**Kick-off: susceptor assembly for 200 mm wafers**

Our customers run lamp-heated CVD chambers and need a unit that carries one wafer over the lamp window, heats it evenly and acts as the earthed plasma electrode. We plan 300 a year.

**It must fit**
- SEMI M1 wafers, 200 mm.
- The chamber's hollow lift shaft, beside the window. Its axis is 163.5 mm from the wafer's centre and its head is 38 mm below the wafer's back.
- The head: room for 55 mm square, a polished sealing land from 20 to 42 mm diameter, two M6 threads 56.6 mm apart across the line to the wafer, and a 16 mm bore with air inside. Rigid parts may reach 85 mm down the bore.
- Four 3 mm lift pins on a 188 mm circle. Seen from the lamps, the first is 6.5° anticlockwise from the line to the shaft; the next follow after 81°, 99° and 81°.
- A round chamber space of 235 mm. Inside it, nothing may hang more than 40 mm below the wafer.
- An M4 earth point on the lift.

**It must do**
- Run at 400 °C, up to 475 °C, with 4 kW of lamps below. The shaft head must stay under 150 °C.
- Return 10 A at 13.56 MHz, with under 0.1 ohm DC from wafer support to earth point.
- Read the temperature (type K) within 3 mm of the wafer.
- Hold vacuum at 0.01 mbar against 1 bar, in dichlorosilane, tungsten hexafluoride and NF3 plasma.
- Be flat within 0.1 mm cold.
- Survive a 10 N downward push at the rim, hot or cold, with no joint opening.
- Weigh at most 1.5 kg.
- Come apart for rebuild after up to 5,000 wafers without cutting a weld.

**Cost:** factory cost under €2,500.

**Means:** we have CNC machining, welding, leak testing and a clean assembly room. Regular suppliers cover castings, sheet metal, technical ceramics, quartz, plastics, rubber, springs, cable and surface treatment.

The designer's answer:

## What 475 °C and a side shaft mean

The shaft stands beside the window, so the wafer support is a cantilever 163.5 mm long in lamp light. The electrode must conduct, but 475 °C is 0.87 of aluminium 6061's absolute melting point. An aluminium electrode also outgrows an alumina support: 105 mm × 16e-6 × 455 K = 0.76 mm at the rim.

The load cases are:
- about 9.5 N at the centre, from electrode, its support and the wafer
- 10 N more at the far rim
- 1 bar across the seals

## Electrode and support

| Choice | Options | Decision |
|---|---|---|
| Electrode | metallised ceramic plate; aluminium plate alone; aluminium on a ceramic disc | Metallised ceramic strains the cost aim. Aluminium alone is likely to sag by creep over thousands of hot hours. The disc supports it nearly to its rim. |
| Arm | aluminium; alumina | With 300 K over 107 mm and 106 mm² of section, aluminium leaks about 50 W into the shaft, alumina about 5 W. Alumina wins. |
| Fixing | screws at the rim; one at the centre | Rim screws fight 0.76 mm of growth. Centre only. |
| Earth return | loose strap; stiff tube | A strap can bow towards the temperature probe as it grows. The tube keeps its place. |

The plate is 210 × 6 mm, 5 mm larger than the wafer all round. The alumina disc is 206 × 4 mm. Its 77 light holes open 38% of its area to the lamps.

The disc's weakest ring is between the nine 8 mm holes, where 42 mm of web remains. If half of it takes the push and half the weight, stress is 1,110 N·mm / 56 mm³ = 20 MPa. Doubled at the hole edges, that is still far below alumina's 300 MPa or so. Stress from uneven lamp heat comes on top and has to be worked out before release.

## One screw, two spring stacks

A cross-shaped boss on the plate passes through disc and collar into the arm. Its 7 mm bar runs between ground lands with 0.12 mm of play; a hot bar in cold ceramic grows 0.08 mm. The cross is off centre, so the disc fits one way only.

A stiff screwed joint would go slack, because heating loosens the stack by about 0.1 mm. Three disc springs, compressed 0.9 mm in total, take that up. They are 0.6 mm thick, and I estimate 367 N cold and 299 N hot, to be tested. The joint's edge away from the push stays closed while the pressure's centre lies within 4.5 mm of the axis. Hot, that holds 299 N × 4.5 mm = 1.35 N·m; the rim push applies 10 N × 105 mm = 1.05 N·m. Springs of 0.4 mm would give 117 N hot and hold 0.53 N·m: the joint would not tip, but that edge would lift.

The same screw presses a second stack on the earth contact through a stepped bush. A cap over the screw is kept by a cross rod and a wave spring, so no cement is needed.

## The arm and its fork

The arm is 20 mm high with a 7 mm wide beam. A 4.4 × 7.7 mm channel, open towards the plate, hides probe and earth tube. With the push at the far rim the beam sees about 3.2 N·m, or 14 MPa.

The fork is held by two M3 screws on cone washers, estimated at 580 N each cold and 510 N warm. The fork's edge towards the wafer stays closed while the pressure's centre lies within 11 mm of it, which is 4.7 mm behind the screws. Warm, they hold 1,020 N × 4.7 mm = 4.8 N·m about that point, against 3.7 N·m from push and weight. At 300 N each they would hold 2.8 N·m: the fork would not tip, but that edge would part.

Firing can shift the fork by 1%, about 1.4 mm. Its holes are therefore drilled after firing, measured from the key, and its notch carries 1.4 mm of stock.

The aluminium bracket's weak section is the 3.5 mm wall behind the fork: 3,900 N·mm / 81 mm³ = 48 MPa, acceptable for 6061-T6 at the estimated 170 °C, as it still yields at about 103 MPa at 205 °C.

## Earth current and temperature

At 13.56 MHz current runs in a skin some 0.03 mm deep, so a 4 × 0.8 mm tube serves as well as a rod. It is welded to an eye on the boss and slides in the bracket as it grows. Two slack aluminium ropes continue to the lift and to the bracket.

The probe's 3 mm tip is sprung against the floor of a well, 2 mm from the wafer. A C-shaped ceramic insulator separates its sheath from the tube, 1.3 mm away.

## Keeping the air out

The flange's 2.62 mm ring sits in a 2 mm groove, a 24% squeeze. A 15 mm stem reaches 74 mm down the bore. About 19 mm inside its tip, a 1.5 mm ring in a 1.15 mm gap seals round the probe's pot, a 23% squeeze.

## Materials and processes at 300 a year

| Pieces | Material | Process and what it asks |
|---|---|---|
| Wafer plate | aluminium 6061-T6 | turn, mill, anodise; blind holes clear of the wafer face |
| Disc, collar | alumina | press, fire, grind; lift holes drilled from the key |
| Liners, cap | alumina | press, fire; no undercuts |
| Arm | alumina | mill green, fire, grind; open channel, no threads |
| Rod, insulator, retainer | alumina | extrude, fire; one section, with the rod's notch ground afterwards |
| Hub bush | nickel alloy 625 | turn; end and shoulder in one chucking |
| Eye, tube | aluminium 3003-H14 | mill; cut and flatten; laser-weld, anodise |
| Lug | aluminium 6101-T6 | mill |
| Bracket | aluminium 6061-T6 | mill, anodise; round inside corners |
| Flange, stem | stainless 316L | mill; turn; TIG-weld, electropolish |
| Gland | PEEK | turn; both threads in one chucking |

Bought parts are the probe, screws, nut, thread insert, springs, washers, dowels, O-rings, clip, terminals, sleeves and cable.

## Assembly from the wafer face up

1. Lay the plate face down. Add insert, liners, disc and collar.
2. Stand the bent probe in its well. Add retainer and insulator.
3. Lay on the welded earth lead.
4. Screw the arm to the bracket and lower both.
5. Fit springs, bush and hub screw, then cap and rod.
6. Lower the welded, leak-tested flange and stem over the probe.
7. Fit seal, gland and O-ring, then the clip and earth screws.

Rebuild runs backwards: press the cap in and slide the rod out.

## Check against the brief

| Target | Verdict |
|---|---|
| Wafer, shaft position, head | met: 210 mm plate, 163.5 mm, 38 mm, flange 50 mm square, bolts 56.6 mm apart, groove 28.2 to 34.8 mm, stem 15 mm |
| Depth in the bore, 85 mm | met: 74 mm |
| 235 mm space, 40 mm depth | met: about 212 mm hot, 33 mm |
| Lift pins | met cold: 1.8 mm clear all round, about 0.8 mm at the end of boss and liner play; hot too tight when fully turned, so the liner bore must grow, then to be tested |
| 475 °C; head under 150 °C | to be tested |
| 10 A; under 0.1 ohm | to be tested; plate, eye and bracket are anodised, so their contact faces must be kept bare |
| Sensor within 3 mm | met at the tip's end, 2 mm; the bought probe's junction must lie within 1 mm of that end |
| Vacuum and gases | to be tested, each stem weld by helium |
| Flat within 0.1 mm | to be tested |
| 10 N at the rim | met by calculation at hub and fork: every edge stays closed, with a factor of 1.3 at each when hot and more when cold; gaps, preloads and the flange's screws to be tested. The boss's thread carries about 431 N in hot aluminium, where softer disc springs would ask 249 N, and must be tested for creep |
| 1.5 kg | met: about 1.3 kg |
| Rebuild without cutting welds | met as drawn; the old probe lead is cut. Life over 5,000 wafers, and whether the hub screw then still comes loose, to be tested |
| €2,500 | not costed; aluminium electrode, pressed ceramics and standard springs serve it |

Weak spots that stay open:
- Hot, plate growth (1.0 mm) and arm growth (about 0.4 mm) leave the farthest pin some 0.4 mm, less 0.1 mm of liner play. The key allows 0.45° of turn either way, so the turn must be set at installation. Fully turned, 1.8 − 0.1 − √(1.4² + 0.7²) leaves about 0.1 mm: the liner bore must grow.
- Cap and insulator shade the metal behind them from plasma but do not seal it, so that metal must be proven in all three gases.
- The arm's channel walls are only 1.3 mm thick, so fired arms need a proof load.

design.py (build123d, millimetres) builds the pieces and their assembly, and ends with product, the parts list, where each made piece names the folder of its shop programs. Its other words: bodies: what moves as one, the first standing still; joins: how the copies of a body hold; after: joints that move first; cables: drawn only; order: each copy with the way it comes from, and how far; stands: false if it is held, hung or bolted down; mounted: what a wall, door or bench holds; along: threaded on before the wire is fixed; part_of: the larger machine; in_place: wound, tied or threaded where it sits; carries: the load of its use; yearly: how many are made in a year; spec: the ratings, loads, sizes and flows of such a product; aside: pushed off its place meanwhile; harnesses: wires and cables with their ends, holds and runs, cut to length.

FILE: design.py
"""Susceptor assembly for 200 mm wafers, lying on its wafer face. In use the stem points down."""
from math import cos, dist, radians, sin, sqrt, tan

from build123d import *


# Wafer plate: its flat face takes a SEMI M1 wafer, 200 x 0.725
PLATE_D, PLATE_T = 210, 6
EDGE = 0.5
BOSS_D, BOSS_TOP = 18, 16  # a cross that centres disc, collar and hub
KEY_W, KEY_R = 7, 1  # the bar of the cross that keys disc and hub
KEY_PLAY = 0.12  # between raised, ground lands; takes the key at 475 C while the ceramic is still cold
KEY_LAND, KEY_LANDS_APART = 1.7, 13.7
NOSE_W, NOSE_X, TAIL_Y, NOSE_BLEND = 6, 0.5, -7, 2.2  # off centre, so that the disc fits one way only
BOSS_PLAY = 0.2  # a side, to faces that stay as fired
BLIND_D, BLIND_DEPTH = 2.5, 3
LIFT_D, LIFT_ANGLES = 8, (96.5, 177.5, 276.5, 357.5)
LINER_HOLE, LIFT_SEAT_D, LIFT_SEAT_Z = 8.5, 11.5, 4
LINER_BORE, LINER_MOUTH = 6.6, 8.6  # clears 3 mm lift pins, cold and hot
LINER_PLAY, LINER_SUNK = 0.2, 0.2  # the liners end short of the wafer

# Backing disc: rings of holes as (circle, count, first angle, diameter)
DISC_D, DISC_T = 206, 4
RIM_CIRCLE = 188
SMALL_D, SMALL_RINGS = 7, [(96.5, 9, 36), (RIM_CIRCLE, 18, 16)]  # the lift holes take four places of the rim
LAMP_RINGS = [(37, 9, 36, 8), (70, 9, 16, 19), (121, 9, 16, 19), (130, 9, 36, 12.5), (165, 18, 6, 19)]
COLLAR_D, COLLAR_T = 26, 3

# Arm: heights from the face that lies on collar and bracket
ARM_Z = PLATE_T + DISC_T + COLLAR_T
ARM_H = 20
HUB_W, HUB_CORNER, BEAM_W, HUB_BLEND, FORK_BLEND = 23, 2.5, 7, 3, 9
FORK_Y, FORK_TIP_Y, FORK_HALF, FORK_FLARE, FORK_R = 119, 137, 15.7, 15, 1
NOTCH_Y, NOTCH_W, NOTCH_R = 129.8, 26, 4
NOTCH_STOCK = 1.4  # as fired, the notch strays 1% of its distance from the key
CHANNEL_W, CHANNEL_TOP = 4.4, 7.7  # the lead insulator shuts its open side
SOCKET_TOP, HUB_BORE, LEDGE_Z, SPRING_ROOM_D = 3.6, 12.5, 9, 16.4
ARM_SCREWS = [(side * 8.75, 125.3) for side in (-1, 1)]
ARM_SEAT_D, ARM_SEAT_Z = 7.2, 15.3
ARM_SEAT_MOUTH, DRILL_POINT = 4.8, 118  # the seat's drill chamfers the screw hole
ARM_DOWELS = [(side * 14.5, 128) for side in (-1, 1)]

# Hub cap: a wave spring holds it in the rod's notch; pressed in, it lets the rod slide out
CAP_SEAT_D, CAP_SEAT_Z, CAP_T, CAP_PLAY = 18.6, 14.7, 1.3, 0.4
CAP_SPRING = (12.2, 18, 0.2, 0.9)  # bore, outside, sheet, fitted height; 1.38 free, 20 N
CAP_Z = CAP_SEAT_Z + CAP_SPRING[3]
ROD_D, ROD_L, ROD_PLAY, ROD_WAY = 2.4, 29, 0.3, (1, 1, 0)  # along the hub's diagonal
ROD_NOTCH = 0.4
ROD_Z = CAP_Z + CAP_T - ROD_NOTCH + ROD_D / 2

# Threads, standard fasteners and their holes
M3, M3_PITCH, M3_CLEAR = 3, 0.5, 3.4
M4, M4_PITCH, M4_CLEAR = 4, 0.7, 4.5
M5, M5_PITCH, M5_CLEAR = 5, 0.8, 5.3
M3_BUTTON, M4_BUTTON, M5_BUTTON = (5.7, 1.65, 2), (7.6, 2.2, 2.5), (9.5, 2.75, 3)  # ISO 7380: head, its height, key
M3_WASHER_T, M5_WASHER_T, SHIM_T = 0.5, 1, 0.2  # ISO 7089, DIN 988
INSERT_D, INSERT_L, INSERT_SUNK = 6.05, 10, 0.5
INSERT_TAP, INSERT_DRILL = 12.2, 13.5  # depths in the boss
DOWEL_D, DOWEL_L, DOWEL_PROUD = 3, 8, 3  # ISO 2338, pressed into the bracket
DOWEL_CORE, DOWEL_PRESS, DOWEL_SLIP, DOWEL_DEPTH, DOWEL_DRILL = 2.8, 2.98, 3.04, 3.5, 4
DOWEL_SLOT = 0.3  # one hole of the fork is so much longer, as the bracket outgrows it

# Conical springs, stacked alternately: bore, outside, sheet, fitted height
STACK = 3
DISC_SPRING = (8.2, 16, 0.6, 0.75)  # DIN 2093 B, 1.05 free: 367 N on the ceramics, 299 N at 475 C
EYE_SPRING = (5.2, 10, 0.4, 0.55)  # DIN 2093 B, 0.7 free: 152 N on the ground eye, 132 N at 475 C
CONE_WASHER = (3.2, 7, 0.6, 0.75)  # DIN 6796, 0.85 free: 580 N, and 510 N on the fork at 170 C

# Ground tube, and the eye that is butt-welded to it
EYE_D, EYE_T, EYE_NECK_Y, EYE_BLEND, EYE_BORE_DEPTH = 10.5, 2, 5.8, 2.2, 2
TUBE_D, TUBE_WALL, TUBE_FROM, TUBE_TO = 4, 0.8, BOSS_D / 2, 154
TUBE_FLAT, TUBE_FLAT_W = 9, 5.8
TUBE_LIFT = 0.3  # over the eye's seat and the lead insulator
VENT_D, VENT_YS = 1.2, (15, 126)  # let the tube pump out
TUBE_Z = BOSS_TOP + TUBE_LIFT + TUBE_D / 2
TAB_TOP = BOSS_TOP + TUBE_LIFT + 2 * TUBE_WALL

# Hub bush: under the hub screw, its flange presses the disc springs and its end the eye springs
EYE_SPRING_Z, DISC_SPRING_Z = BOSS_TOP + EYE_T + M5_WASHER_T, ARM_Z + LEDGE_Z + SHIM_T
BUSH_D, BUSH_FLANGE_D, BUSH_FLANGE_T = 8, 11, 0.6  # thin, so that the cap clears the hub screw when pressed in
BUSH_Z = DISC_SPRING_Z + STACK * DISC_SPRING[3]
BUSH_L = BUSH_Z - EYE_SPRING_Z - STACK * EYE_SPRING[3]

# Thermocouple: its spring presses the tip on the floor of the well, and the ground eye holds the retainer down
SHEATH_D, WELL_D, WELL_Y, WELL_Z = 1, 3.1, 6.6, 2
WELL_SLOT, WELL_SLOT_Z = 2, 12.5  # lets the sheath out and vents the well
TIP_D, TIP_L, TIP_BEND, STEM_BEND = 3, 3, 3, 6
PROBE_SPRING = (2, 2.8, 5.5)  # bore, outside, fitted length; 8 coils, 7 free, 3.3 N
POT_D, POT_L, POT_THREAD, POT_LEAD = 6, 28, 4, 0.8  # its outer end is M6 x 1
RETAINER_D, RETAINER_SLOT = 2.9, 1.3
RETAINER_Z = WELL_Z + TIP_L + PROBE_SPRING[2]
INSULATOR_W, INSULATOR_H, INSULATOR_SLOT, INSULATOR_Y, INSULATOR_L = 4, 3, 1.6, 9.6, 149
SHEATH_Z = ARM_Z + INSULATOR_H / 2

# Flange and stem: the face seals on the head of the chamber's hollow lift shaft
STEM_Y = 163.5
FLANGE_W, FLANGE_R, FLANGE_Z, FLANGE_T = 50, 5, 30, 8
BOLT_R, BOLT_D = (FLANGE_W / 2 - FLANGE_R) * sqrt(2), 7.5  # one hole in each corner
FLANGE_TURN = 45
FLANGE_SEAT_D, FLANGE_SEAT = 8.2, 3
BREAK = 0.3
RING_BORE, CORD = 29.82, 2.62  # AS568-123
GROOVE_OD, GROOVE_W, GROOVE_DEPTH = 34.8, 3.3, 2  # squeezes the ring by 24%; the outer wall grips it
GAP_D, SPIGOT_D, SPIGOT_L, SPIGOT_PLAY = 18, 13, 3, 0.1
DOWEL_CIRCLE, DOWEL_ANGLES = 43, (210, 330)
STEM_D, STEM_BORE, STEM_L = 15, 9.1, 82
STEM_THROAT, THROAT_MOUTH = 6.4, 9

# Stem seal: a ring round the probe's pot; the gland holds the pot against the air's push and a pull on the lead
SEAL_CORD, SEAL_BORE, SEAL_ROOM = 1.5, 8.3, 2  # squeezes the ring by 23%
STEM_TAP, STEM_CONE, STEM_CUP, LEAD_IN = 14, 16, 20, 30  # depths, and the cone that leads the ring in
GLAND_D, GLAND_PITCH, GLAND_THREAD, GLAND_SHANK = 10, 1, 7, 8.7  # M10 x 1
GLAND_SUNK, GLAND_PLAY, GLAND_SLOT = 5, 0.1, 1.5
GLAND_L = STEM_CUP - SEAL_ROOM - GLAND_SUNK
GLAND_TOP = FLANGE_Z + STEM_L - GLAND_SUNK

# Arm bracket
CHEEK_Y, SHOULDER_Y, CHEEK, SEAT_PLAY = 121, 151, 1.5, 0.3
BRACKET_Z, APEX_Y, BRACKET_R = 6, 200, 6
WAIST, WAIST_YS = 20.5, (162, 177)  # clear of the heads of the flange's M6 bolts
SEAT_END_Y, SEAT_R, TONGUE_W = 140, 3.2, 9  # takes a fork that fired 1% long
OPENING, OPENING_D = (9, 135.5), 7.5
ROOF_Y, ROOF_Z, LEAD_SLOT = 143.5, 23, 7  # room for the leads
TUBE_REST_Z = TUBE_Z + TUBE_D / 2  # in use the tube lies on the slot's floor, clear of the ceramic
EARTH, EAR_R = (-24.5, 148), 4
EARTH_PLACE = Plane((*EARTH, ROOF_Z), x_dir=(sin(radians(20)), cos(radians(20)), 0), z_dir=(0, 0, -1))

# Ground cable, and the lug on its free leg
ROPE_D, BOND_D, LAP = 3.7, 2.3, 7  # bonding leg and welded laps
LUG_L, LUG_W, LUG_H, LUG_R = 15, 12, 8, 1
LUG_TONGUE_L, LUG_TONGUE_T, LUG_BLEND = 12, 3, 3.2
LUG_BORE, LUG_BORE_DEPTH, LUG_BORE_Y, LUG_EYE_X = 4, 8, 3, 23  # the rope is welded at the bore's mouth
LUG_PLACE = Plane((44.5, 158.5, LUG_H / 2), x_dir=(sin(radians(15)), -cos(radians(15)), 0))
CLIP_BORE, CLIP_T, CLIP_W, CLIP_REACH = 3.6, 0.5, 6, 6.5  # a P-clip takes the pull of the free leg
CLIP, CLIP_TURN = (17.5, 170), 25
CLIP_PLACE = Plane((*CLIP, ROOF_Z), x_dir=(-sin(radians(CLIP_TURN)), cos(radians(CLIP_TURN)), 0), z_dir=(0, 0, -1))

# M3 ring terminals of the bonding leg and the green earth wire
TERMINAL_D, TERMINAL_HOLE, TERMINAL_T, TERMINAL_L, BARREL_D, BARREL_L = 5.7, 3.2, 0.75, 9, 3.5, 5
SLEEVE_BORE, SLEEVE_WALL, SLEEVE_STEP, SLEEVE_END = 1.5, 0.5, 12, 22
RING_LUG_PLACE = Plane((-36.5, 162, 136), x_dir=(0.03, -1, -0.5), z_dir=(1, -0.3, 0.8))

LEAD_D, MARKER_D, MARKER_BORE = 3.4, 5.2, 4.7
LEAD_WAY = [(-0.3, 163.3, 112), (-3, 162, 118), (-9, 158.5, 123), (-19, 153.5, 125.5), (-29, 148, 124.5),
            (-38, 143, 119), (-44, 139, 109), (-40, 135, 99), (-25, 131, 95), (-10, 130, 101), (1, 132, 107),
            (10, 144, 116), (6, 150, 123), (-10, 155, 131), (-19, 156, 129)]
MARKER_WAY = [(-25, 156, 124), (-32, 153, 116), (-37.5, 146, 111), (-39.5, 136, 110), (-40.5, 126, 107),
              (-41, 120, 99), (-41, 119, 90)]

BASE = (Align.CENTER, Align.CENTER, Align.MIN)
HANG = (Align.CENTER, Align.CENTER, Align.MAX)
BEYOND = (Align.CENTER, Align.MIN)


def polar(circle, angle):
    return circle / 2 * cos(radians(angle)), circle / 2 * sin(radians(angle))


LIFT_HOLES = [polar(RIM_CIRCLE, angle) for angle in LIFT_ANGLES]
SMALL_HOLES = [polar(circle, angle) for circle, count, first in SMALL_RINGS for angle in range(first, 360, 360 // count)
               if all(dist(polar(circle, angle), lift) > LIFT_D for lift in LIFT_HOLES)]
FLANGE_SCREWS = [(0, STEM_Y + side * BOLT_R) for side in (-1, 1)]
FLANGE_DOWELS = [(x, STEM_Y + y) for x, y in (polar(DOWEL_CIRCLE, angle) for angle in DOWEL_ANGLES)]


def flank(y, extra=0):
    """A point on the fork's right flank, or `extra` outside it."""
    return FORK_HALF + extra + (y - FORK_Y) * tan(radians(FORK_FLARE)), y


def both_sides(*right):
    return [*right, *[(-x, y) for x, y in reversed(right) if x]]


def corners_at(sketch, y):
    return sketch.vertices().filter_by_position(Axis.Y, y - 0.01, y + 0.01)


def cone_depth(d):
    """How far under the stem's tip its cone has the diameter d."""
    return STEM_CONE + (STEM_BORE - d) / 2 / tan(radians(LEAD_IN))


def boss_outline(play=0):
    with BuildSketch() as outline:
        Rectangle(2 * BOSS_D, KEY_W + 2 * play)
        with Locations((NOSE_X, TAIL_Y - play)):
            Rectangle(NOSE_W + 2 * play, BOSS_D, align=BEYOND)
        Circle(BOSS_D / 2 + play, mode=Mode.INTERSECT)
        fillet(outline.vertices().sort_by_distance((0, 0))[4:], KEY_R)
        fillet(outline.vertices().sort_by_distance((0, 0))[:4], NOSE_BLEND)
    return outline.sketch


def socket_outline(stock):
    with BuildSketch() as outline:
        add(boss_outline(BOSS_PLAY))
        with GridLocations(KEY_LANDS_APART, KEY_W + KEY_PLAY - 2 * stock + KEY_LAND, 2, 2):
            Rectangle(KEY_LAND, KEY_LAND, mode=Mode.SUBTRACT)
    return outline.sketch


def make_wafer_plate():
    with BuildPart() as plate:
        Cylinder(PLATE_D / 2, PLATE_T, align=BASE)
        chamfer(plate.edges().filter_by(GeomType.CIRCLE), EDGE)
        extrude(boss_outline(), BOSS_TOP)
        chamfer(plate.edges().group_by(Axis.Z)[-1], BREAK)
        with Locations((0, 0, BOSS_TOP)):
            CounterBoreHole((INSERT_D - M5_PITCH) / 2, INSERT_D / 2, INSERT_TAP, INSERT_DRILL)
        with Locations((0, WELL_Y, BOSS_TOP)):
            Hole(WELL_D / 2, BOSS_TOP - WELL_Z)
        with BuildSketch(Plane((0, WELL_Y, WELL_SLOT_Z))):
            Rectangle(WELL_SLOT, BOSS_D, align=BEYOND)
        extrude(amount=BOSS_TOP, mode=Mode.SUBTRACT)
        with Locations(Plane.XY.offset(PLATE_T)):
            with Locations(LIFT_HOLES):
                CounterBoreHole(LINER_HOLE / 2, LIFT_SEAT_D / 2, PLATE_T - LIFT_SEAT_Z)
            with Locations(SMALL_HOLES):
                Hole(BLIND_D / 2, BLIND_DEPTH)
    return plate.part


def make_lift_liner():
    flange_t = PLATE_T - LIFT_SEAT_Z - LINER_PLAY / 2
    with BuildPart() as liner:
        Cylinder((LIFT_SEAT_D - LINER_PLAY) / 2, flange_t, align=BASE)
        Cylinder((LINER_HOLE - LINER_PLAY) / 2, LIFT_SEAT_Z - LINER_SUNK, align=HANG)
        with Locations((0, 0, flange_t)):
            CounterSinkHole(LINER_BORE / 2, LINER_MOUTH / 2, counter_sink_angle=2 * LEAD_IN)
    return liner.part


def make_backing_disc(stock=0):
    """The fired blank has `stock` on both faces and the key lands, and no lift holes yet."""
    with BuildPart() as disc:
        with BuildSketch(Plane.XY.offset(-stock)):
            Circle(DISC_D / 2)
        extrude(amount=DISC_T + 2 * stock)
        chamfer(disc.edges().filter_by(GeomType.CIRCLE), EDGE + stock)
        with BuildSketch():
            add(socket_outline(stock))
            for circle, count, first, d in LAMP_RINGS:
                with PolarLocations(circle / 2, count, first):
                    Circle(d / 2)
            with Locations(SMALL_HOLES):
                Circle(SMALL_D / 2)
            if not stock:
                with Locations(LIFT_HOLES):
                    Circle(LIFT_D / 2)
        extrude(amount=2 * DISC_T, both=True, mode=Mode.SUBTRACT)
    return disc.part


def make_hub_collar(stock=0):
    with BuildPart() as collar:
        with BuildSketch(Plane.XY.offset(-stock)):
            Circle(COLLAR_D / 2)
            Circle(BOSS_D / 2 + BOSS_PLAY, mode=Mode.SUBTRACT)
        extrude(amount=COLLAR_T + 2 * stock)
    return collar.part


def make_arm(stock=0):
    """The fired blank has `stock` on faces, ledge and key lands, more in the notch, and no holes in its fork yet."""
    with BuildPart() as arm:
        with BuildSketch(Plane.XY.offset(-stock)) as plan:
            Rectangle(HUB_W, HUB_W)
            chamfer(plan.vertices(), HUB_CORNER)
            Polygon(*both_sides(flank(FORK_Y), flank(FORK_TIP_Y)), align=None)
            with Locations((0, NOTCH_Y + (NOTCH_STOCK if stock else 0))):
                RectangleRounded(NOTCH_W, NOTCH_W, NOTCH_R, align=BEYOND, mode=Mode.SUBTRACT)
            fillet(corners_at(plan, FORK_Y) + corners_at(plan, FORK_TIP_Y), FORK_R)
            Rectangle(BEAM_W, FORK_Y, align=BEYOND)
            for y, blend in ((HUB_W / 2, HUB_BLEND), (FORK_Y, FORK_BLEND)):
                fillet(corners_at(plan, y).filter_by_position(Axis.X, -BEAM_W, BEAM_W), blend)
        extrude(amount=ARM_H + 2 * stock)
        chamfer(arm.edges().group_by(Axis.Z)[-1], BREAK + stock)
        with BuildSketch(Plane.XY.offset(SOCKET_TOP)):
            add(socket_outline(stock))
        with BuildSketch(Plane.XY.offset(CHANNEL_TOP)):
            Rectangle(CHANNEL_W, FORK_TIP_Y, align=BEYOND)
        extrude(amount=-ARM_H, mode=Mode.SUBTRACT)
        with Locations(Plane.XY.offset(ARM_H)):
            CounterBoreHole(HUB_BORE / 2, SPRING_ROOM_D / 2 - stock, ARM_H - LEDGE_Z - stock)
            Hole(CAP_SEAT_D / 2, ARM_H - CAP_SEAT_Z)
        with Locations(Plane((0, 0, ROD_Z - ROD_PLAY / 2), z_dir=ROD_WAY)):
            Hole((ROD_D + ROD_PLAY) / 2, HUB_W)
        if not stock:
            with Locations(Plane.XY.offset(ARM_H)), Locations(ARM_SCREWS):
                Hole(ARM_SEAT_D / 2, ARM_H - ARM_SEAT_Z)
            with Locations(Plane.XY.offset(ARM_SEAT_Z)), Locations(ARM_SCREWS):
                CounterSinkHole(M3_CLEAR / 2, ARM_SEAT_MOUTH / 2, counter_sink_angle=DRILL_POINT)
            with Locations(ARM_DOWELS):
                Hole(DOWEL_CORE / 2, DOWEL_DRILL)
            with BuildSketch():
                with Locations(ARM_DOWELS[0]):
                    SlotCenterToCenter(DOWEL_SLOT, DOWEL_SLIP)
                with Locations(ARM_DOWELS[1]):
                    Circle(DOWEL_SLIP / 2)
            extrude(amount=DOWEL_DEPTH, mode=Mode.SUBTRACT)
    return arm.part


def make_hub_cap():
    with BuildPart() as cap:
        Cylinder((CAP_SEAT_D - CAP_PLAY) / 2, CAP_T, align=BASE)
    return cap.part


def make_cap_rod(notched=True):
    with BuildPart() as rod:
        Cylinder(ROD_D / 2, ROD_L)
        if notched:
            with Locations((ROD_D - ROD_NOTCH, 0)):
                Box(ROD_D, ROD_D, CAP_SEAT_D, mode=Mode.SUBTRACT)
    return rod.part


def make_hub_bush():
    with BuildPart() as bush:
        Cylinder(BUSH_FLANGE_D / 2, BUSH_FLANGE_T, align=BASE)
        Cylinder(BUSH_D / 2, BUSH_L, align=HANG)
        chamfer(bush.edges().sort_by(Axis.Z)[0], BREAK)
        Hole(M5_CLEAR / 2)
    return bush.part


def eye_outline():
    with BuildSketch() as outline:
        Circle(EYE_D / 2)
        Rectangle(TUBE_D, TUBE_FROM, align=BEYOND)
        fillet(outline.vertices().sort_by_distance((0, EYE_D / 2))[:2], EYE_BLEND)
    return outline.sketch


def make_ground_eye():
    """The neck is bored like the tube, so that the weld joins like walls."""
    with BuildPart() as eye:
        extrude(eye_outline(), TUBE_LIFT + TUBE_D)
        with Locations((0, 0, EYE_T)):
            Box(2 * EYE_D, 2 * EYE_NECK_Y, TUBE_D, align=BASE, mode=Mode.SUBTRACT)
        Hole(M5_CLEAR / 2)
        with Locations(Plane((0, TUBE_FROM, TUBE_Z - BOSS_TOP), z_dir=(0, 1, 0))):
            Hole(TUBE_D / 2 - TUBE_WALL, EYE_BORE_DEPTH)
    return eye.part


def make_ground_tube():
    """The outer end is pressed flat, as a tab for the cable's weld."""
    taper, flat_t = 1.2 * TUBE_D, 2 * TUBE_WALL
    with BuildPart() as tube:
        with BuildSketch(Plane.ZX.offset(TUBE_FROM)):
            Circle(TUBE_D / 2)
            Circle(TUBE_D / 2 - TUBE_WALL, mode=Mode.SUBTRACT)
        extrude(amount=TUBE_TO - TUBE_FROM - TUBE_FLAT - taper)
        with BuildSketch(Plane.ZX.offset(TUBE_TO - TUBE_FLAT)) as flat:
            with Locations(((flat_t - TUBE_D) / 2, 0)):
                SlotOverall(TUBE_FLAT_W, flat_t, rotation=90)
        with BuildSketch(Plane.ZX.offset(TUBE_TO - TUBE_FLAT - taper)):
            Circle(TUBE_D / 2)
        loft()
        extrude(flat.sketch, TUBE_FLAT)
        with Locations([(0, y) for y in VENT_YS]):
            Hole(VENT_D / 2)
    return tube.part


def lug_outline():
    near, far, tip = -LUG_BORE_Y, LUG_W - LUG_BORE_Y, LUG_L + LUG_TONGUE_L
    root = (LUG_L, far - LUG_TONGUE_T)
    with BuildSketch() as outline:
        Polygon((0, near), (LUG_L, near), root, (tip, far - LUG_TONGUE_T), (tip, far), (0, far), align=None)
        fillet(outline.vertices().sort_by_distance(root)[1:], LUG_R)
        fillet(outline.vertices().sort_by_distance(root)[0], LUG_BLEND)
    return outline.sketch


def make_ground_lug():
    """The cable enters along x; the tongue takes an M4 screw of the lift."""
    with BuildPart() as lug:
        extrude(lug_outline(), LUG_H / 2, both=True)
        with BuildSketch(Plane.YZ):
            Circle(LUG_BORE / 2)
        extrude(amount=LUG_BORE_DEPTH, mode=Mode.SUBTRACT)
        with Locations((LAP, 0, -LUG_H / 2)):
            Hole(VENT_D / 2, LUG_H / 2)  # vents the bore behind the rope
        with Locations(Plane((LUG_EYE_X, 0, 0), z_dir=(0, 1, 0))):
            Hole(M4_CLEAR / 2)
    return lug.part


def make_thermocouple():
    pot_z = GLAND_TOP - POT_L
    with BuildPart() as probe:
        with BuildLine(Plane.YZ):
            FilletPolyline((WELL_Y, WELL_Z), (WELL_Y, SHEATH_Z), (STEM_Y, SHEATH_Z), (STEM_Y, pot_z),
                           radius=(TIP_BEND, STEM_BEND))
        with BuildSketch(Plane((0, WELL_Y, WELL_Z))):
            Circle(SHEATH_D / 2)
        sweep()
        with Locations((0, WELL_Y, WELL_Z)):
            Cylinder(TIP_D / 2, TIP_L, align=BASE)
        with Locations((0, STEM_Y, pot_z)):
            Cylinder(POT_D / 2, POT_L, align=BASE)
            chamfer(probe.edges().sort_by(Axis.Z)[-1], POT_LEAD)
    return probe.part


def make_probe_retainer():
    """Slit along its length, so that it drops over the bent sheath."""
    with BuildPart() as retainer:
        with BuildSketch():
            Circle(RETAINER_D / 2)
            SlotCenterPoint((0, RETAINER_D), (0, 0), RETAINER_SLOT, mode=Mode.SUBTRACT)
        extrude(amount=BOSS_TOP - RETAINER_Z)
    return retainer.part


def make_lead_insulator(stock=0):
    """Open on one side: it goes on the bent sheath, whose bends keep it; the channel's wall closes it."""
    with BuildPart() as insulator:
        with BuildSketch(Plane.XY.offset(-stock)):
            RectangleRounded(INSULATOR_W, INSULATOR_H, BREAK)
            SlotCenterPoint((INSULATOR_W, 0), (0, 0), INSULATOR_SLOT, mode=Mode.SUBTRACT)
        extrude(amount=INSULATOR_L + 2 * stock)
    return insulator.part


def bracket_outline():
    wall = SEAT_PLAY + CHEEK
    with BuildSketch() as outline:
        Polygon(*both_sides(flank(FORK_Y, wall), flank(SHOULDER_Y, wall), *[(WAIST, y) for y in WAIST_YS], (0, APEX_Y)),
                align=None)
        fillet(outline.vertices().filter_by_position(Axis.Y, SHOULDER_Y + 1, APEX_Y + 1), BRACKET_R)
        fillet(corners_at(outline, SHOULDER_Y).sort_by(Axis.X)[-1], BRACKET_R)
        with Locations(EARTH):
            Circle(EAR_R)
        fillet(outline.vertices().sort_by_distance(EARTH)[:2], BRACKET_R)
    return outline.sketch


def fork_seat():
    with BuildSketch() as seat:
        Polygon(*both_sides(flank(FORK_Y - BRACKET_R, SEAT_PLAY), flank(SEAT_END_Y, SEAT_PLAY)), align=None)
        with Locations((0, STEM_Y)):
            SlotCenterToCenter(2 * BOLT_R, TONGUE_W, rotation=90, mode=Mode.SUBTRACT)
        fillet(corners_at(seat, SEAT_END_Y), SEAT_R)
    return seat.sketch


def make_arm_bracket():
    plan = Plane((0, -STEM_Y, -FLANGE_Z))  # the origin is on the stem's axis, in the face that takes the flange
    with BuildPart() as bracket:
        with BuildSketch(plan.offset(BRACKET_Z)):
            add(bracket_outline())
        extrude(amount=FLANGE_Z - BRACKET_Z)
        with BuildSketch(plan.offset(ARM_Z)):
            add(fork_seat())
            Rectangle(FLANGE_W, CHEEK_Y, align=BEYOND)
        extrude(amount=ARM_H, mode=Mode.SUBTRACT)
        with BuildSketch(plan.offset(TUBE_REST_Z)):
            Rectangle(LEAD_SLOT, STEM_Y, align=BEYOND)
        with BuildSketch(plan.offset(ROOF_Z)), Locations((0, ROOF_Y)):
            Rectangle(2 * FLANGE_W, 2 * FLANGE_W, align=BEYOND)
        extrude(amount=-ROOF_Z, mode=Mode.SUBTRACT)
        for places, d in (([*ARM_SCREWS, CLIP], M3), (FLANGE_SCREWS, M4), (ARM_DOWELS + FLANGE_DOWELS, DOWEL_PRESS),
                          ([EARTH], M3_CLEAR), ([OPENING], OPENING_D), ([(0, STEM_Y)], GAP_D)):
            with Locations(plan.offset(FLANGE_Z)), Locations(places):
                Hole(d / 2)
    return bracket.part


def flange_outline():
    with BuildSketch() as outline:
        RectangleRounded(FLANGE_W, FLANGE_W, FLANGE_R)
    return outline.sketch


def make_flange():
    with BuildPart() as flange:
        extrude(flange_outline(), FLANGE_T)
        with BuildSketch(Plane.XY.offset(FLANGE_T)):
            Circle(GROOVE_OD / 2)
            Circle(GROOVE_OD / 2 - GROOVE_W, mode=Mode.SUBTRACT)
        extrude(amount=-GROOVE_DEPTH, mode=Mode.SUBTRACT)
        with Locations(Plane.XY.offset(FLANGE_T)):
            CounterBoreHole(SPIGOT_D / 2, GAP_D / 2, FLANGE_T - SPIGOT_L)  # leaves a thin lip for the weld
            with PolarLocations(BOLT_R, 2, -FLANGE_TURN):
                CounterSinkHole(BOLT_D / 2, BOLT_D / 2 + BREAK, counter_sink_angle=90)
            with PolarLocations(BOLT_R, 2, FLANGE_TURN):
                CounterBoreHole(M4_CLEAR / 2, FLANGE_SEAT_D / 2, FLANGE_SEAT)
        with Locations([Plane(polar(DOWEL_CIRCLE, angle - FLANGE_TURN), z_dir=(0, 0, -1)) for angle in DOWEL_ANGLES]):
            CounterBoreHole(DOWEL_CORE / 2, DOWEL_SLIP / 2, DOWEL_DEPTH, DOWEL_DRILL)
    return flange.part


def make_stem():
    with BuildPart() as stem:
        Cylinder((SPIGOT_D - SPIGOT_PLAY) / 2, SPIGOT_L, align=BASE)
        with Locations((0, 0, STEM_L)):
            Cylinder(STEM_D / 2, STEM_L - SPIGOT_L, align=HANG)
            chamfer(stem.edges().sort_by(Axis.Z)[-1], BREAK)
            CounterBoreHole(STEM_BORE / 2, GLAND_D / 2, STEM_TAP, STEM_CONE)
        with Locations((0, 0, STEM_L - STEM_CONE)):
            CounterSinkHole(SEAL_BORE / 2, STEM_BORE / 2, STEM_CUP - STEM_CONE, 2 * LEAD_IN)
        with Locations(-Plane.XY):
            CounterSinkHole(STEM_THROAT / 2, THROAT_MOUTH / 2, counter_sink_angle=90)
    return stem.part


def make_stem_gland():
    """Screws down on the stem's cone, keeps the ring in and centres the pot clear of the steel.
    Both threads have one pitch, so that it runs onto the pot without moving it."""
    r, shank, nose, bore = GLAND_D / 2, GLAND_SHANK / 2, (SEAL_BORE - GLAND_PLAY) / 2, (POT_D + GLAND_PLAY) / 2
    with BuildPart() as gland:
        with BuildSketch(Plane.XZ):
            Polygon((POT_D / 2, 0), (POT_D / 2, -POT_THREAD), (bore, -POT_THREAD),
                    (bore, -GLAND_L), (nose, -GLAND_L), (nose, GLAND_SUNK - cone_depth(2 * nose)),
                    (shank, GLAND_SUNK - cone_depth(GLAND_SHANK)), (shank, shank - r - GLAND_THREAD),
                    (r, -GLAND_THREAD), (r, 0), align=None)
        revolve(axis=Axis.Z)
        Box(2 * GLAND_D, GLAND_SLOT, GLAND_SLOT, align=HANG, mode=Mode.SUBTRACT)
    return gland.part


def make_o_ring(bore, cord):
    with BuildPart() as ring:
        Torus((bore + cord) / 2, cord / 2)
    return ring.part


def make_dowel(vent=0.8):
    with BuildPart() as dowel:
        Cylinder(DOWEL_D / 2, DOWEL_L, align=BASE)
        chamfer(dowel.edges().filter_by(GeomType.CIRCLE), BREAK)
        Hole(vent / 2)
    return dowel.part


def make_cable_clip():
    r = CLIP_BORE / 2 + CLIP_T
    with BuildPart() as clip:
        with BuildSketch(Plane.XZ):
            with Locations((-CLIP_W / 2, 0)):
                Rectangle(CLIP_REACH + CLIP_W / 2, 2 * CLIP_T, align=Align.MIN)
            with Locations((CLIP_REACH, r)):
                Circle(r)
                Circle(CLIP_BORE / 2, mode=Mode.SUBTRACT)
        extrude(amount=CLIP_W / 2, both=True)
        Hole(M3_CLEAR / 2)
    return clip.part


def make_button_screw(d, length, head_d, head_h, key, vent=0):
    with BuildPart() as screw:
        with BuildSketch(Plane.XZ):
            with BuildLine():
                rim, crown = (head_d / 2, 0.15 * head_h), (0.65 * key, head_h)
                Polyline(crown, (0, head_h), (0, -length), (d / 2, -length), (d / 2, 0), (head_d / 2, 0), rim)
                RadiusArc(crown, rim, 0.6 * head_d)
            make_face()
        revolve(axis=Axis.Z)
        with BuildSketch(Plane.XY.offset(head_h)):
            RegularPolygon(key / 2, 6, major_radius=False)
        extrude(amount=-0.6 * head_h, mode=Mode.SUBTRACT)
        if vent:
            Hole(vent / 2)
    return screw.part


def make_cap_screw(d, length, head_d, key):
    with BuildPart() as screw:
        Cylinder(head_d / 2, d, align=BASE)
        chamfer(screw.edges().sort_by(Axis.Z)[-1], BREAK)
        Cylinder(d / 2, length, align=HANG)
        with BuildSketch(Plane.XY.offset(d)):
            RegularPolygon(key / 2, 6, major_radius=False)
        extrude(amount=-d / 2, mode=Mode.SUBTRACT)
    return screw.part


def make_ring_lug():
    with BuildPart() as lug:
        with BuildSketch():
            Circle(TERMINAL_D / 2)
            Rectangle(TERMINAL_L - BARREL_L + TERMINAL_T, BARREL_D - TERMINAL_T, align=(Align.MIN, Align.CENTER))
            Circle(TERMINAL_HOLE / 2, mode=Mode.SUBTRACT)
        extrude(amount=TERMINAL_T)
        with BuildSketch(Plane((TERMINAL_L, 0, BARREL_D / 2), z_dir=(-1, 0, 0))):
            Circle(BARREL_D / 2)  # closed on its wire
        extrude(amount=BARREL_L)
    return lug.part


def make_lug_sleeve():
    r, wire, mouth = BARREL_D / 2, SLEEVE_BORE / 2, TERMINAL_L - BARREL_L + TERMINAL_T
    with BuildPart() as sleeve:
        with BuildSketch(Plane.XY.offset(r)):
            Polygon((mouth, r), (TERMINAL_L, r), (TERMINAL_L, wire), (SLEEVE_END, wire),
                    (SLEEVE_END, wire + SLEEVE_WALL), (SLEEVE_STEP + r, wire + SLEEVE_WALL),
                    (SLEEVE_STEP, r + SLEEVE_WALL), (mouth, r + SLEEVE_WALL), align=None)
        revolve(axis=Axis((0, 0, r), (1, 0, 0)))
    return sleeve.part


def make_marker_sleeve():
    with BuildPart() as sleeve:
        with BuildLine():
            way = Spline(*[Vector(point) - Vector(MARKER_WAY[0]) for point in MARKER_WAY])
        with BuildSketch(Plane((0, 0, 0), z_dir=way % 0)):
            Circle(MARKER_D / 2)
            Circle(MARKER_BORE / 2, mode=Mode.SUBTRACT)
        sweep()
    return sleeve.part


def make_washer(bore, outside, t):
    with BuildPart() as washer:
        Cylinder(outside / 2, t, align=BASE)
        Hole(bore / 2)
    return washer.part


def make_nut(d, af, h):
    with BuildPart() as nut:
        with BuildSketch():
            RegularPolygon(af / 2, 6, major_radius=False)
        extrude(amount=h)
        Hole(d / 2)
    return nut.part


def make_disc_spring(bore, outside, t, h):
    with BuildPart() as spring:
        with BuildSketch(Plane.XZ):
            Polygon((outside / 2, 0), (outside / 2, t), (bore / 2, h), (bore / 2, h - t), align=None)
        revolve(axis=Axis.Z)
    return spring.part


def make_wave_spring(bore, outside, t, h, waves=3):
    rims = [Edge.make_spline([(*polar(d, a), (h - t) / 2 * (1 + cos(radians(waves * a)))) for a in range(0, 360, 10)],
                             periodic=True) for d in (bore, outside)]
    with BuildPart() as spring:
        extrude(Face.make_surface_from_curves(*rims), t, dir=(0, 0, 1))
    return spring.part


def stacked(spring, z, *places):
    """Layer by layer; the lowest spring stands on its outer edge."""
    return [Location((x, y, z + (i + i % 2) * spring[3]), (180 * (i % 2), 0, 0)) for i in range(STACK) for x, y in places]

if __name__ == "__main__":
    liner, ring_lug, dowel = make_lift_liner(), make_ring_lug(), make_dowel()
    arm_screw, flange_screw = make_button_screw(M3, 25, *M3_BUTTON), make_button_screw(M4, 12, *M4_BUTTON, vent=1)
    clip_screw, hub_screw = make_button_screw(M3, 6, *M3_BUTTON, vent=0.8), make_button_screw(M5, 20, *M5_BUTTON, vent=1.2)
    disc_spring, eye_spring, cone_washer = (make_disc_spring(*sizes) for sizes in (DISC_SPRING, EYE_SPRING, CONE_WASHER))
    arm_washer = make_washer(3.2, 7, M3_WASHER_T)
    seat_z, dowel_sunk = ARM_Z + ARM_SEAT_Z, DOWEL_L - DOWEL_PROUD
    assembly = Compound(children=[
        Location((0, 0, 0)) * make_wafer_plate(),  # Wafer plate-1
        *[Location((x, y, LIFT_SEAT_Z)) * liner for x, y in LIFT_HOLES],  # Lift liner
        Location((0, 0, PLATE_T)) * make_backing_disc(),  # Backing disc-1
        Location((0, 0, PLATE_T + DISC_T)) * make_hub_collar(),  # Hub collar-1
        Location((0, 0, ARM_Z)) * make_arm(),  # Arm-1
        Location((0, 0, ARM_Z + CAP_SEAT_Z)) * make_wave_spring(*CAP_SPRING),  # Cap spring-1
        Location((0, 0, ARM_Z + CAP_Z)) * make_hub_cap(),  # Hub cap-1
        Location(Plane((0, 0, ARM_Z + ROD_Z), x_dir=(0, 0, -1), z_dir=ROD_WAY)) * make_cap_rod(),  # Cap rod-1
        Location((0, 0, BOSS_TOP - INSERT_SUNK - INSERT_L)) * make_washer(M5, INSERT_D, INSERT_L),  # Thread insert-1
        Location((0, 0, BOSS_TOP + EYE_T)) * make_washer(5.3, 10, M5_WASHER_T),  # Eye washer-1
        *[place * eye_spring for place in stacked(EYE_SPRING, EYE_SPRING_Z, (0, 0))],  # Eye spring
        Location((0, 0, ARM_Z + LEDGE_Z)) * make_washer(10, 16, SHIM_T),  # Hub washer-1
        *[place * disc_spring for place in stacked(DISC_SPRING, DISC_SPRING_Z, (0, 0))],  # Disc spring
        Location((0, 0, BUSH_Z)) * make_hub_bush(),  # Hub bush-1
        Location((0, 0, BUSH_Z + BUSH_FLANGE_T)) * hub_screw,  # Hub screw-1
        Location((0, 0, BOSS_TOP)) * make_ground_eye(),  # Ground eye-1
        Location((0, 0, TUBE_Z)) * make_ground_tube(),  # Ground tube-1
        Location(CLIP_PLACE) * make_cable_clip(),  # Cable clip-1
        Location(CLIP_PLACE.offset(2 * CLIP_T)) * clip_screw,  # Clip screw-1
        Location(LUG_PLACE) * make_ground_lug(),  # Ground lug-1
        Location((0, 0, 0)) * make_thermocouple(),  # Thermocouple-1
        Location((0, WELL_Y, WELL_Z + TIP_L)) * make_washer(*PROBE_SPRING),  # Probe spring-1
        Location((0, WELL_Y, RETAINER_Z)) * make_probe_retainer(),  # Probe retainer-1
        Location((0, INSULATOR_Y, SHEATH_Z), (-90, 0, 0)) * make_lead_insulator(),  # Lead insulator-1
        Location((0, STEM_Y, FLANGE_Z)) * make_arm_bracket(),  # Arm bracket-1
        *[Location((x, y, z - dowel_sunk)) * dowel for z, pair in ((ARM_Z, ARM_DOWELS), (FLANGE_Z, FLANGE_DOWELS)) for x, y in pair],  # Dowel
        *[Location((x, y, seat_z)) * arm_washer for x, y in ARM_SCREWS],  # Arm washer
        *[place * cone_washer for place in stacked(CONE_WASHER, seat_z + M3_WASHER_T, *ARM_SCREWS)],  # Cone washer
        *[Location((x, y, seat_z + M3_WASHER_T + STACK * CONE_WASHER[3])) * arm_screw for x, y in ARM_SCREWS],  # Arm screw
        Location((0, STEM_Y, FLANGE_Z), (0, 0, FLANGE_TURN)) * make_flange(),  # Flange-1
        *[Location((x, y, FLANGE_Z + FLANGE_T - FLANGE_SEAT)) * flange_screw for x, y in FLANGE_SCREWS],  # Flange screw
        Location((0, STEM_Y, FLANGE_Z)) * make_stem(),  # Stem-1
        Location((0, STEM_Y, FLANGE_Z + STEM_L - STEM_CUP + SEAL_CORD / 2)) * make_o_ring(POT_D, SEAL_CORD),  # Stem seal-1
        Location((0, STEM_Y, GLAND_TOP)) * make_stem_gland(),  # Stem gland-1
        Location((0, STEM_Y, FLANGE_Z + FLANGE_T - GROOVE_DEPTH + CORD / 2)) * make_o_ring(RING_BORE, CORD),  # O-ring-1
        Location((*EARTH, FLANGE_Z)) * make_cap_screw(M3, 12, 5.5, 2.5),  # Earth screw-1
        Location(EARTH_PLACE) * ring_lug,  # Earth terminal-1
        Location(EARTH_PLACE.offset(TERMINAL_T)) * arm_washer,  # Arm washer-3
        Location(EARTH_PLACE.offset(TERMINAL_T + M3_WASHER_T)) * cone_washer,  # Cone washer-7
        Location(EARTH_PLACE.offset(TERMINAL_T + M3_WASHER_T + CONE_WASHER[3])) * make_nut(M3, 5.5, 2.4),  # Earth nut-1
        Location(RING_LUG_PLACE) * ring_lug,  # Ring lug-1
        Location(RING_LUG_PLACE) * make_lug_sleeve(),  # Lug sleeve-1
        Location(MARKER_WAY[0]) * make_marker_sleeve(),  # Marker sleeve-1
    ])


def alumina(folder, finish="#e6e4d0 ceramic"):
    return {"folder": folder, "material": "ceramic Al2O3", "finish": finish}


def standard(name, material="stainless steel 316", finish="stainless", **more):
    return {"bought": name, "material": material, "finish": finish, **more}


def hot_spring(name, grams):
    return standard(name, "nickel alloy 718", "nickel", grams=grams, flexible=True)


def thread(male, d, pitch, z0, z1, y=0):
    return {"male": male, "d": d, "pitch": pitch, "from": [0, y, z0], "to": [0, y, z1]}


def end(on, by, at, out):
    return {"on": on, "by": by, "at": list(at), "out": list(out)}


def barrel(terminal, x=TERMINAL_L - 1):
    """A point on the axis of a ring terminal's barrel."""
    return terminal.from_local_coords((x, 0, BARREL_D / 2))


def dressed(start, length, stop, *way, **more):
    """A run that is bent by hand along a smooth curve."""
    curve = Spline(*way)
    steps = round(curve.length / 4)
    return {"via": [start, length, *[list(curve @ (i / steps)) for i in range(steps + 1)], stop], "dressed": True, **more}


def drop(*names, travel=40):
    return {"put": list(names), "from": [0, 0, 1], "travel": travel}


def raise_in(*names):
    return {"put": list(names), "from": [0, 0, -1], "travel": 10}


def copies(piece, count):
    return [f"{piece}-{i + 1}" for i in range(count)]


PROBE = "spring-loaded thermocouple probe type K, 1 x 230, alloy 600 sheath, insulated junction, vacuum-tight threaded pot, 750 C"
IN_CHAMBER = {  # the pieces that the gas reaches, by their number of copies
    1: ["Wafer plate", "Backing disc", "Hub collar", "Arm", "Hub cap", "Cap rod", "Cap spring", "Hub screw", "Hub bush",
        "Hub washer", "Eye washer", "Thread insert", "Ground eye", "Ground tube", "Ground lug", "Cable clip", "Clip screw",
        "Thermocouple", "Probe spring", "Probe retainer", "Lead insulator", "Arm bracket", "Earth screw", "Earth terminal",
        "Earth nut", "Flange", "Stem", "Stem seal", "O-ring"],
    2: ["Arm screw", "Flange screw"], 3: ["Disc spring", "Eye spring", "Arm washer"], 4: ["Lift liner", "Dowel"], 7: ["Cone washer"]}

product = {
    "name": "200 mm wafer susceptor assembly",
    "yearly": 300,
    "stands": False,  # bolted to the lift shaft in use
    "mounted": ["Flange-1"],
    "part_of": "lamp-heated CVD chamber",
    "pieces": {
        "Wafer plate": {"folder": "wafer_plate", "material": "aluminium 6061-T6", "finish": "#858785 anodised aluminium",
                        "threads": [thread(False, INSERT_D, M5_PITCH, BOSS_TOP, BOSS_TOP - INSERT_TAP)]},
        "Lift liner": alumina("lift_liner"),
        "Backing disc": alumina("backing_disc"),
        "Hub collar": alumina("hub_collar"),
        "Arm": alumina("arm"),
        "Hub cap": alumina("hub_cap", "#d6d6d0 ceramic"),
        "Cap rod": alumina("cap_rod"),
        "Lead insulator": alumina("lead_insulator"),
        "Probe retainer": alumina("probe_retainer"),
        "Hub bush": {"folder": "hub_bush", "material": "nickel alloy 625", "finish": "nickel"},
        "Ground eye": {"folder": "ground_eye", "material": "aluminium 3003-H14", "finish": "anodised aluminium"},
        "Ground tube": {"folder": "ground_tube", "material": "aluminium 3003-H14", "finish": "anodised aluminium"},
        "Ground lug": {"folder": "ground_lug", "material": "aluminium 6101-T6", "finish": "aluminium"},
        "Arm bracket": {"folder": "arm_bracket", "material": "aluminium 6061-T6", "finish": "anodised aluminium"},
        "Flange": {"folder": "flange", "material": "stainless steel 316L", "finish": "stainless"},
        "Stem": {"folder": "stem", "material": "stainless steel 316L", "finish": "stainless",
                 "threads": [thread(False, GLAND_D, GLAND_PITCH, STEM_L, STEM_L - STEM_TAP)]},
        "Stem gland": {"folder": "stem_gland", "material": "PEEK", "finish": "black plastic",
                       "threads": [thread(True, GLAND_D, GLAND_PITCH, 0, -GLAND_THREAD),
                                   thread(False, POT_D, GLAND_PITCH, 0, -POT_THREAD)]},
        "Thermocouple": standard(PROBE, "nickel alloy 600", grams=6, threads=[
            thread(True, POT_D, GLAND_PITCH, GLAND_TOP, GLAND_TOP - POT_THREAD, STEM_Y)]),
        "Probe spring": standard(PROBE, "nickel alloy X-750", "nickel", grams=0.1, flexible=True),
        "Stem seal": standard(f"ORING {POT_D}x{SEAL_CORD}", "rubber FKM", "black rubber"),
        "O-ring": standard(f"ORING {RING_BORE}x{CORD}", "rubber FKM", "black rubber"),
        "Hub washer": standard("shim ring 10 x 16 x 0.2, DIN 988", "nickel alloy 625", "nickel", grams=0.2),
        "Eye washer": standard("ISO7089 M5", "nickel alloy 625", "nickel"),
        "Hub screw": standard("ISO7380 M5x20 vented", "nickel alloy 625", "nickel"),
        "Thread insert": standard("screw-locking wire thread insert DIN 8140 B, M5 x 10", "nickel alloy X-750", "nickel", grams=0.6,
                                  threads=[thread(True, INSERT_D, M5_PITCH, INSERT_L, 0), thread(False, M5, M5_PITCH, INSERT_L, 0)]),
        "Disc spring": hot_spring("disc spring DIN 2093 B, 16 x 8.2 x 0.6, 410 N", 0.7),
        "Eye spring": hot_spring("disc spring DIN 2093 B, 10 x 5.2 x 0.4, 209 N", 0.2),
        "Cap spring": hot_spring("wave spring washer 12 x 18 x 0.2, for 12 mm shaft, 25 N", 0.2),
        "Cone washer": hot_spring("conical spring washer DIN 6796, 3.2 x 7 x 0.6", 0.15),
        "Arm washer": standard("ISO7089 M3"),
        "Arm screw": standard("ISO7380 M3x25 A4-80"),
        "Dowel": standard("ISO2338 3x8 vented"),
        "Cable clip": standard("bare P-clip 3.6 mm, band 6 wide, M3", grams=0.6),
        "Clip screw": standard("ISO7380 M3x6 vented"),
        "Flange screw": standard("ISO7380 M4x12 vented"),
        "Earth screw": standard("ISO4762 M3x12"),
        "Earth nut": standard("ISO4032 M3"),
        "Earth terminal": standard("bare ring terminal M3, 4 mm2", "aluminium", "aluminium", grams=0.2),
        "Marker sleeve": standard("cable marker sleeve 4.7 x 60", "polyolefin", "white plastic", grams=0.3, flexible=True),
        "Ring lug": standard("ring terminal M3 with shrink sleeve", "copper, tinned", "tin", grams=0.4),
        "Lug sleeve": standard("ring terminal M3 with shrink sleeve", "polyolefin", "#35995f plastic", grams=0.1),
    },
    "bodies": {"susceptor": []},
    "joins": [
        ["Stem-1", "Flange-1", "weld"],  # TIG, on the vacuum side
        ["Ground tube-1", "Ground eye-1", "weld"],  # laser, all round, with 1100 wire; dressed flush
        *[[dowel, "Arm bracket-1", "press"] for dowel in copies("Dowel", 4)],
        ["O-ring-1", "Flange-1", "press"],  # pushed in by finger and kept by the groove's outer wall
    ],
    "order": [
        {"put": ["Wafer plate-1"]},
        drop("Thread insert-1"),  # wound in on a mandrel, and its tang broken off
        drop(*copies("Lift liner", 4)),
        drop("Backing disc-1"),
        drop("Hub collar-1"),
        drop("Thermocouple-1", "Probe spring-1"),  # bent in a jig beforehand, while it is bare
        drop("Probe retainer-1"),
        {"put": ["Lead insulator-1"], "from": [-1, 0, 0], "travel": 20},
        {"group": "ground", "steps": [
            {"put": ["Ground eye-1"]},
            {"put": ["Ground tube-1"], "from": [0, 1, 0], "travel": 10}]},
        drop("@ground", "Ground lug-1", "Earth terminal-1", "Cable clip-1"),  # as one, with both cables welded on
        {"group": "support", "steps": [
            {"put": ["Arm bracket-1"]},
            drop(*copies("Dowel", 4)),
            drop("Arm-1"),
            drop("Arm washer-1", "Arm washer-2"),
            *[drop(f"Cone washer-{2 * i + 1}", f"Cone washer-{2 * i + 2}") for i in range(STACK)],
            drop("Arm screw-1", "Arm screw-2")]},  # 215 degrees past first touch
        drop("@support", travel=110),
        drop("Eye washer-1"),
        *map(drop, copies("Eye spring", STACK)),
        drop("Hub washer-1"),
        *map(drop, copies("Disc spring", STACK)),
        drop("Hub bush-1"),
        drop("Hub screw-1"),  # 400 degrees past first touch; no spring is pressed flat
        drop("Cap spring-1"),
        drop("Hub cap-1"),
        {"put": ["Cap rod-1"], "from": ROD_WAY, "travel": 35, "aside": {"Hub cap-1": [0, 0, -ROD_NOTCH]}},
        {"group": "feedthrough", "steps": [{"put": ["Flange-1"]}, drop("Stem-1")]},  # welded and leak-tested aside
        drop("@feedthrough", travel=90),
        drop("Flange screw-1", "Flange screw-2"),
        drop("Stem seal-1"),
        drop("Stem gland-1"),  # the lead is held lightly taut until the pot's thread has caught
        drop("O-ring-1", travel=90),
        raise_in("Clip screw-1"),
        drop("Earth screw-1"),
        raise_in("Arm washer-3"),
        raise_in("Cone washer-7"),
        raise_in("Earth nut-1"),  # 70 degrees past first touch
        {"put": ["Marker sleeve-1"], "in_place": "threaded"},
        {"put": ["Ring lug-1", "Lug sleeve-1"], "from": list(-RING_LUG_PLACE.x_dir), "travel": 20},
    ],
    "harnesses": [
        {"name": "Ground cable", "after": "@ground",
         "ends": {"tab": end("Ground tube-1", "weld", (1.3, TUBE_TO - LAP, TAB_TOP + ROPE_D / 2), (0.18, 1, 0)),
                  "lug": end("Ground lug-1", "weld", LUG_PLACE.from_local_coords((LAP, 0, 0)), -LUG_PLACE.x_dir)},
         "holds": {"clip": {"by": "Cable clip-1", "along": list(CLIP_PLACE.y_dir),
                            "at": list(CLIP_PLACE.from_local_coords((CLIP_REACH, 0, CLIP_BORE / 2 + CLIP_T)))}},
         "runs": [dressed("tab", 33, "clip", (2.4, 153, 19.8), (4.5, 163.5, 20), (7.4, 170.2, 20.4), (12, 174.5, 20.7)),
                  dressed("clip", 52, "lug", (18, 177.4, 20.6), (26, 179, 17.5), (33.5, 176, 11), (39.5, 170.5, 5.5),
                          (44, 160, 4))],
         "cables": [{"kind": "AWG8 bare stranded aluminium rope, grey", "d": ROPE_D, "from": "tab", "to": "lug", "amps": 10}]},
        {"name": "Bonding leg", "after": "@ground",
         "ends": {"tab": end("Ground tube-1", "weld", (-1.8, TUBE_TO - LAP, TAB_TOP + BOND_D / 2), (-0.12, 1, 0)),
                  "ring": end("Earth terminal-1", "weld", barrel(EARTH_PLACE), EARTH_PLACE.x_dir)},
         "runs": [dressed("tab", 38, "ring", (-2.5, 153, 19.1), (-3.9, 161, 19.4), (-7, 165.2, 19.8), (-12, 166.7, 20.3),
                          (-17, 164.7, 20.8), (-20, 160, 21.2))],
         "cables": [{"kind": "AWG12 bare stranded aluminium rope, grey", "d": BOND_D, "from": "tab", "to": "ring", "amps": 5}]},
        {"name": "Thermocouple lead",  # comes on the probe and passes the stem with it; only its ends are made last
         "ends": {"pot": end("Thermocouple-1", "lead", (0, STEM_Y, GLAND_TOP), (0, 0, 1)),
                  "strip": {"by": "strip", "at": [-41, 119.2, 94], "along": [0, -0.1, -1]},
                  "plus": {"by": "open", "at": [-7.5, 130, 80], "out": [-1, -0.2, 0]},  # both go on to the lamp controller
                  "minus": {"by": "open", "at": [-7.5, 139, 80], "out": [-1, -0.4, 0]},
                  "earth": end("Ring lug-1", "solder", barrel(RING_LUG_PLACE), RING_LUG_PLACE.x_dir)},
         "runs": [dressed("pot", 246, "strip", *LEAD_WAY, *MARKER_WAY[:-1]),
                  dressed("strip", 45, "plus", (-40, 118.5, 86), (-33, 120, 81), (-22, 126, 80), (-12, 129, 80), cover="yellow sleeve"),
                  dressed("strip", 48, "minus", (-40.5, 120, 86), (-33, 126, 81), (-22, 133, 80), (-12, 137, 80), cover="red sleeve"),
                  dressed("strip", 103, "earth", (-40, 121, 87), (-35, 128, 85), (-29, 138, 86), (-21, 142, 90), (-15.5, 140, 98),
                          (-19.5, 135.5, 105), (-26.5, 133, 112), (-30.5, 132.5, 120),
                          *[barrel(RING_LUG_PLACE, x) for x in range(SLEEVE_END + 4, TERMINAL_L, -4)])],
         "cables": [{"kind": "brown thermocouple extension cable, type K, 2 x AWG20 with drain wire", "d": LEAD_D,
                     "from": "pot", "to": "strip",
                     "cores": [["TC+", "1", "1", "yellow", 0.001], ["TC-", "2", "2", "red", 0.001], ["Earth", "3", "3", "green", 0.1]]}],
         "wires": [["TC+", "strip.1", "plus.1", "AWG20 yellow", 0.001], ["TC-", "strip.2", "minus.1", "AWG20 red", 0.001],
                   ["Earth", "strip.3", "earth.1", "AWG24 green", 0.1]]},
    ],
    "carries": [{"on": ["Wafer plate-1"], "newtons": 0.6, "way": [0, 0, 1]}],  # one wafer
    "spec": {"mates": [["Wafer plate-1", "wafer chuck 200", [0, 0, 0], [0, 0, -1]],
                       ["Flange-1", "lift shaft head, O-ring face with two bolts", [0, STEM_Y, FLANGE_Z + FLANGE_T], [0, 0, 1]]],
             "hot": {"Wafer plate-1": 475}, "loads": [{"in": "Stem-1", "bar": 1}],
             "wafer": 200, "range_c": [20, 475], "mbar": 0.01, "grams": 1300,
             "vacuum": ["Flange-1", "Stem-1", "Stem seal-1", "Thermocouple-1"],  # the wall between chamber and air
             "wetted": [name for count, pieces in IN_CHAMBER.items() for piece in pieces for name in copies(piece, count)],
             "meets": ["SiH2Cl2", "WF6", "NF3 plasma"]},
}
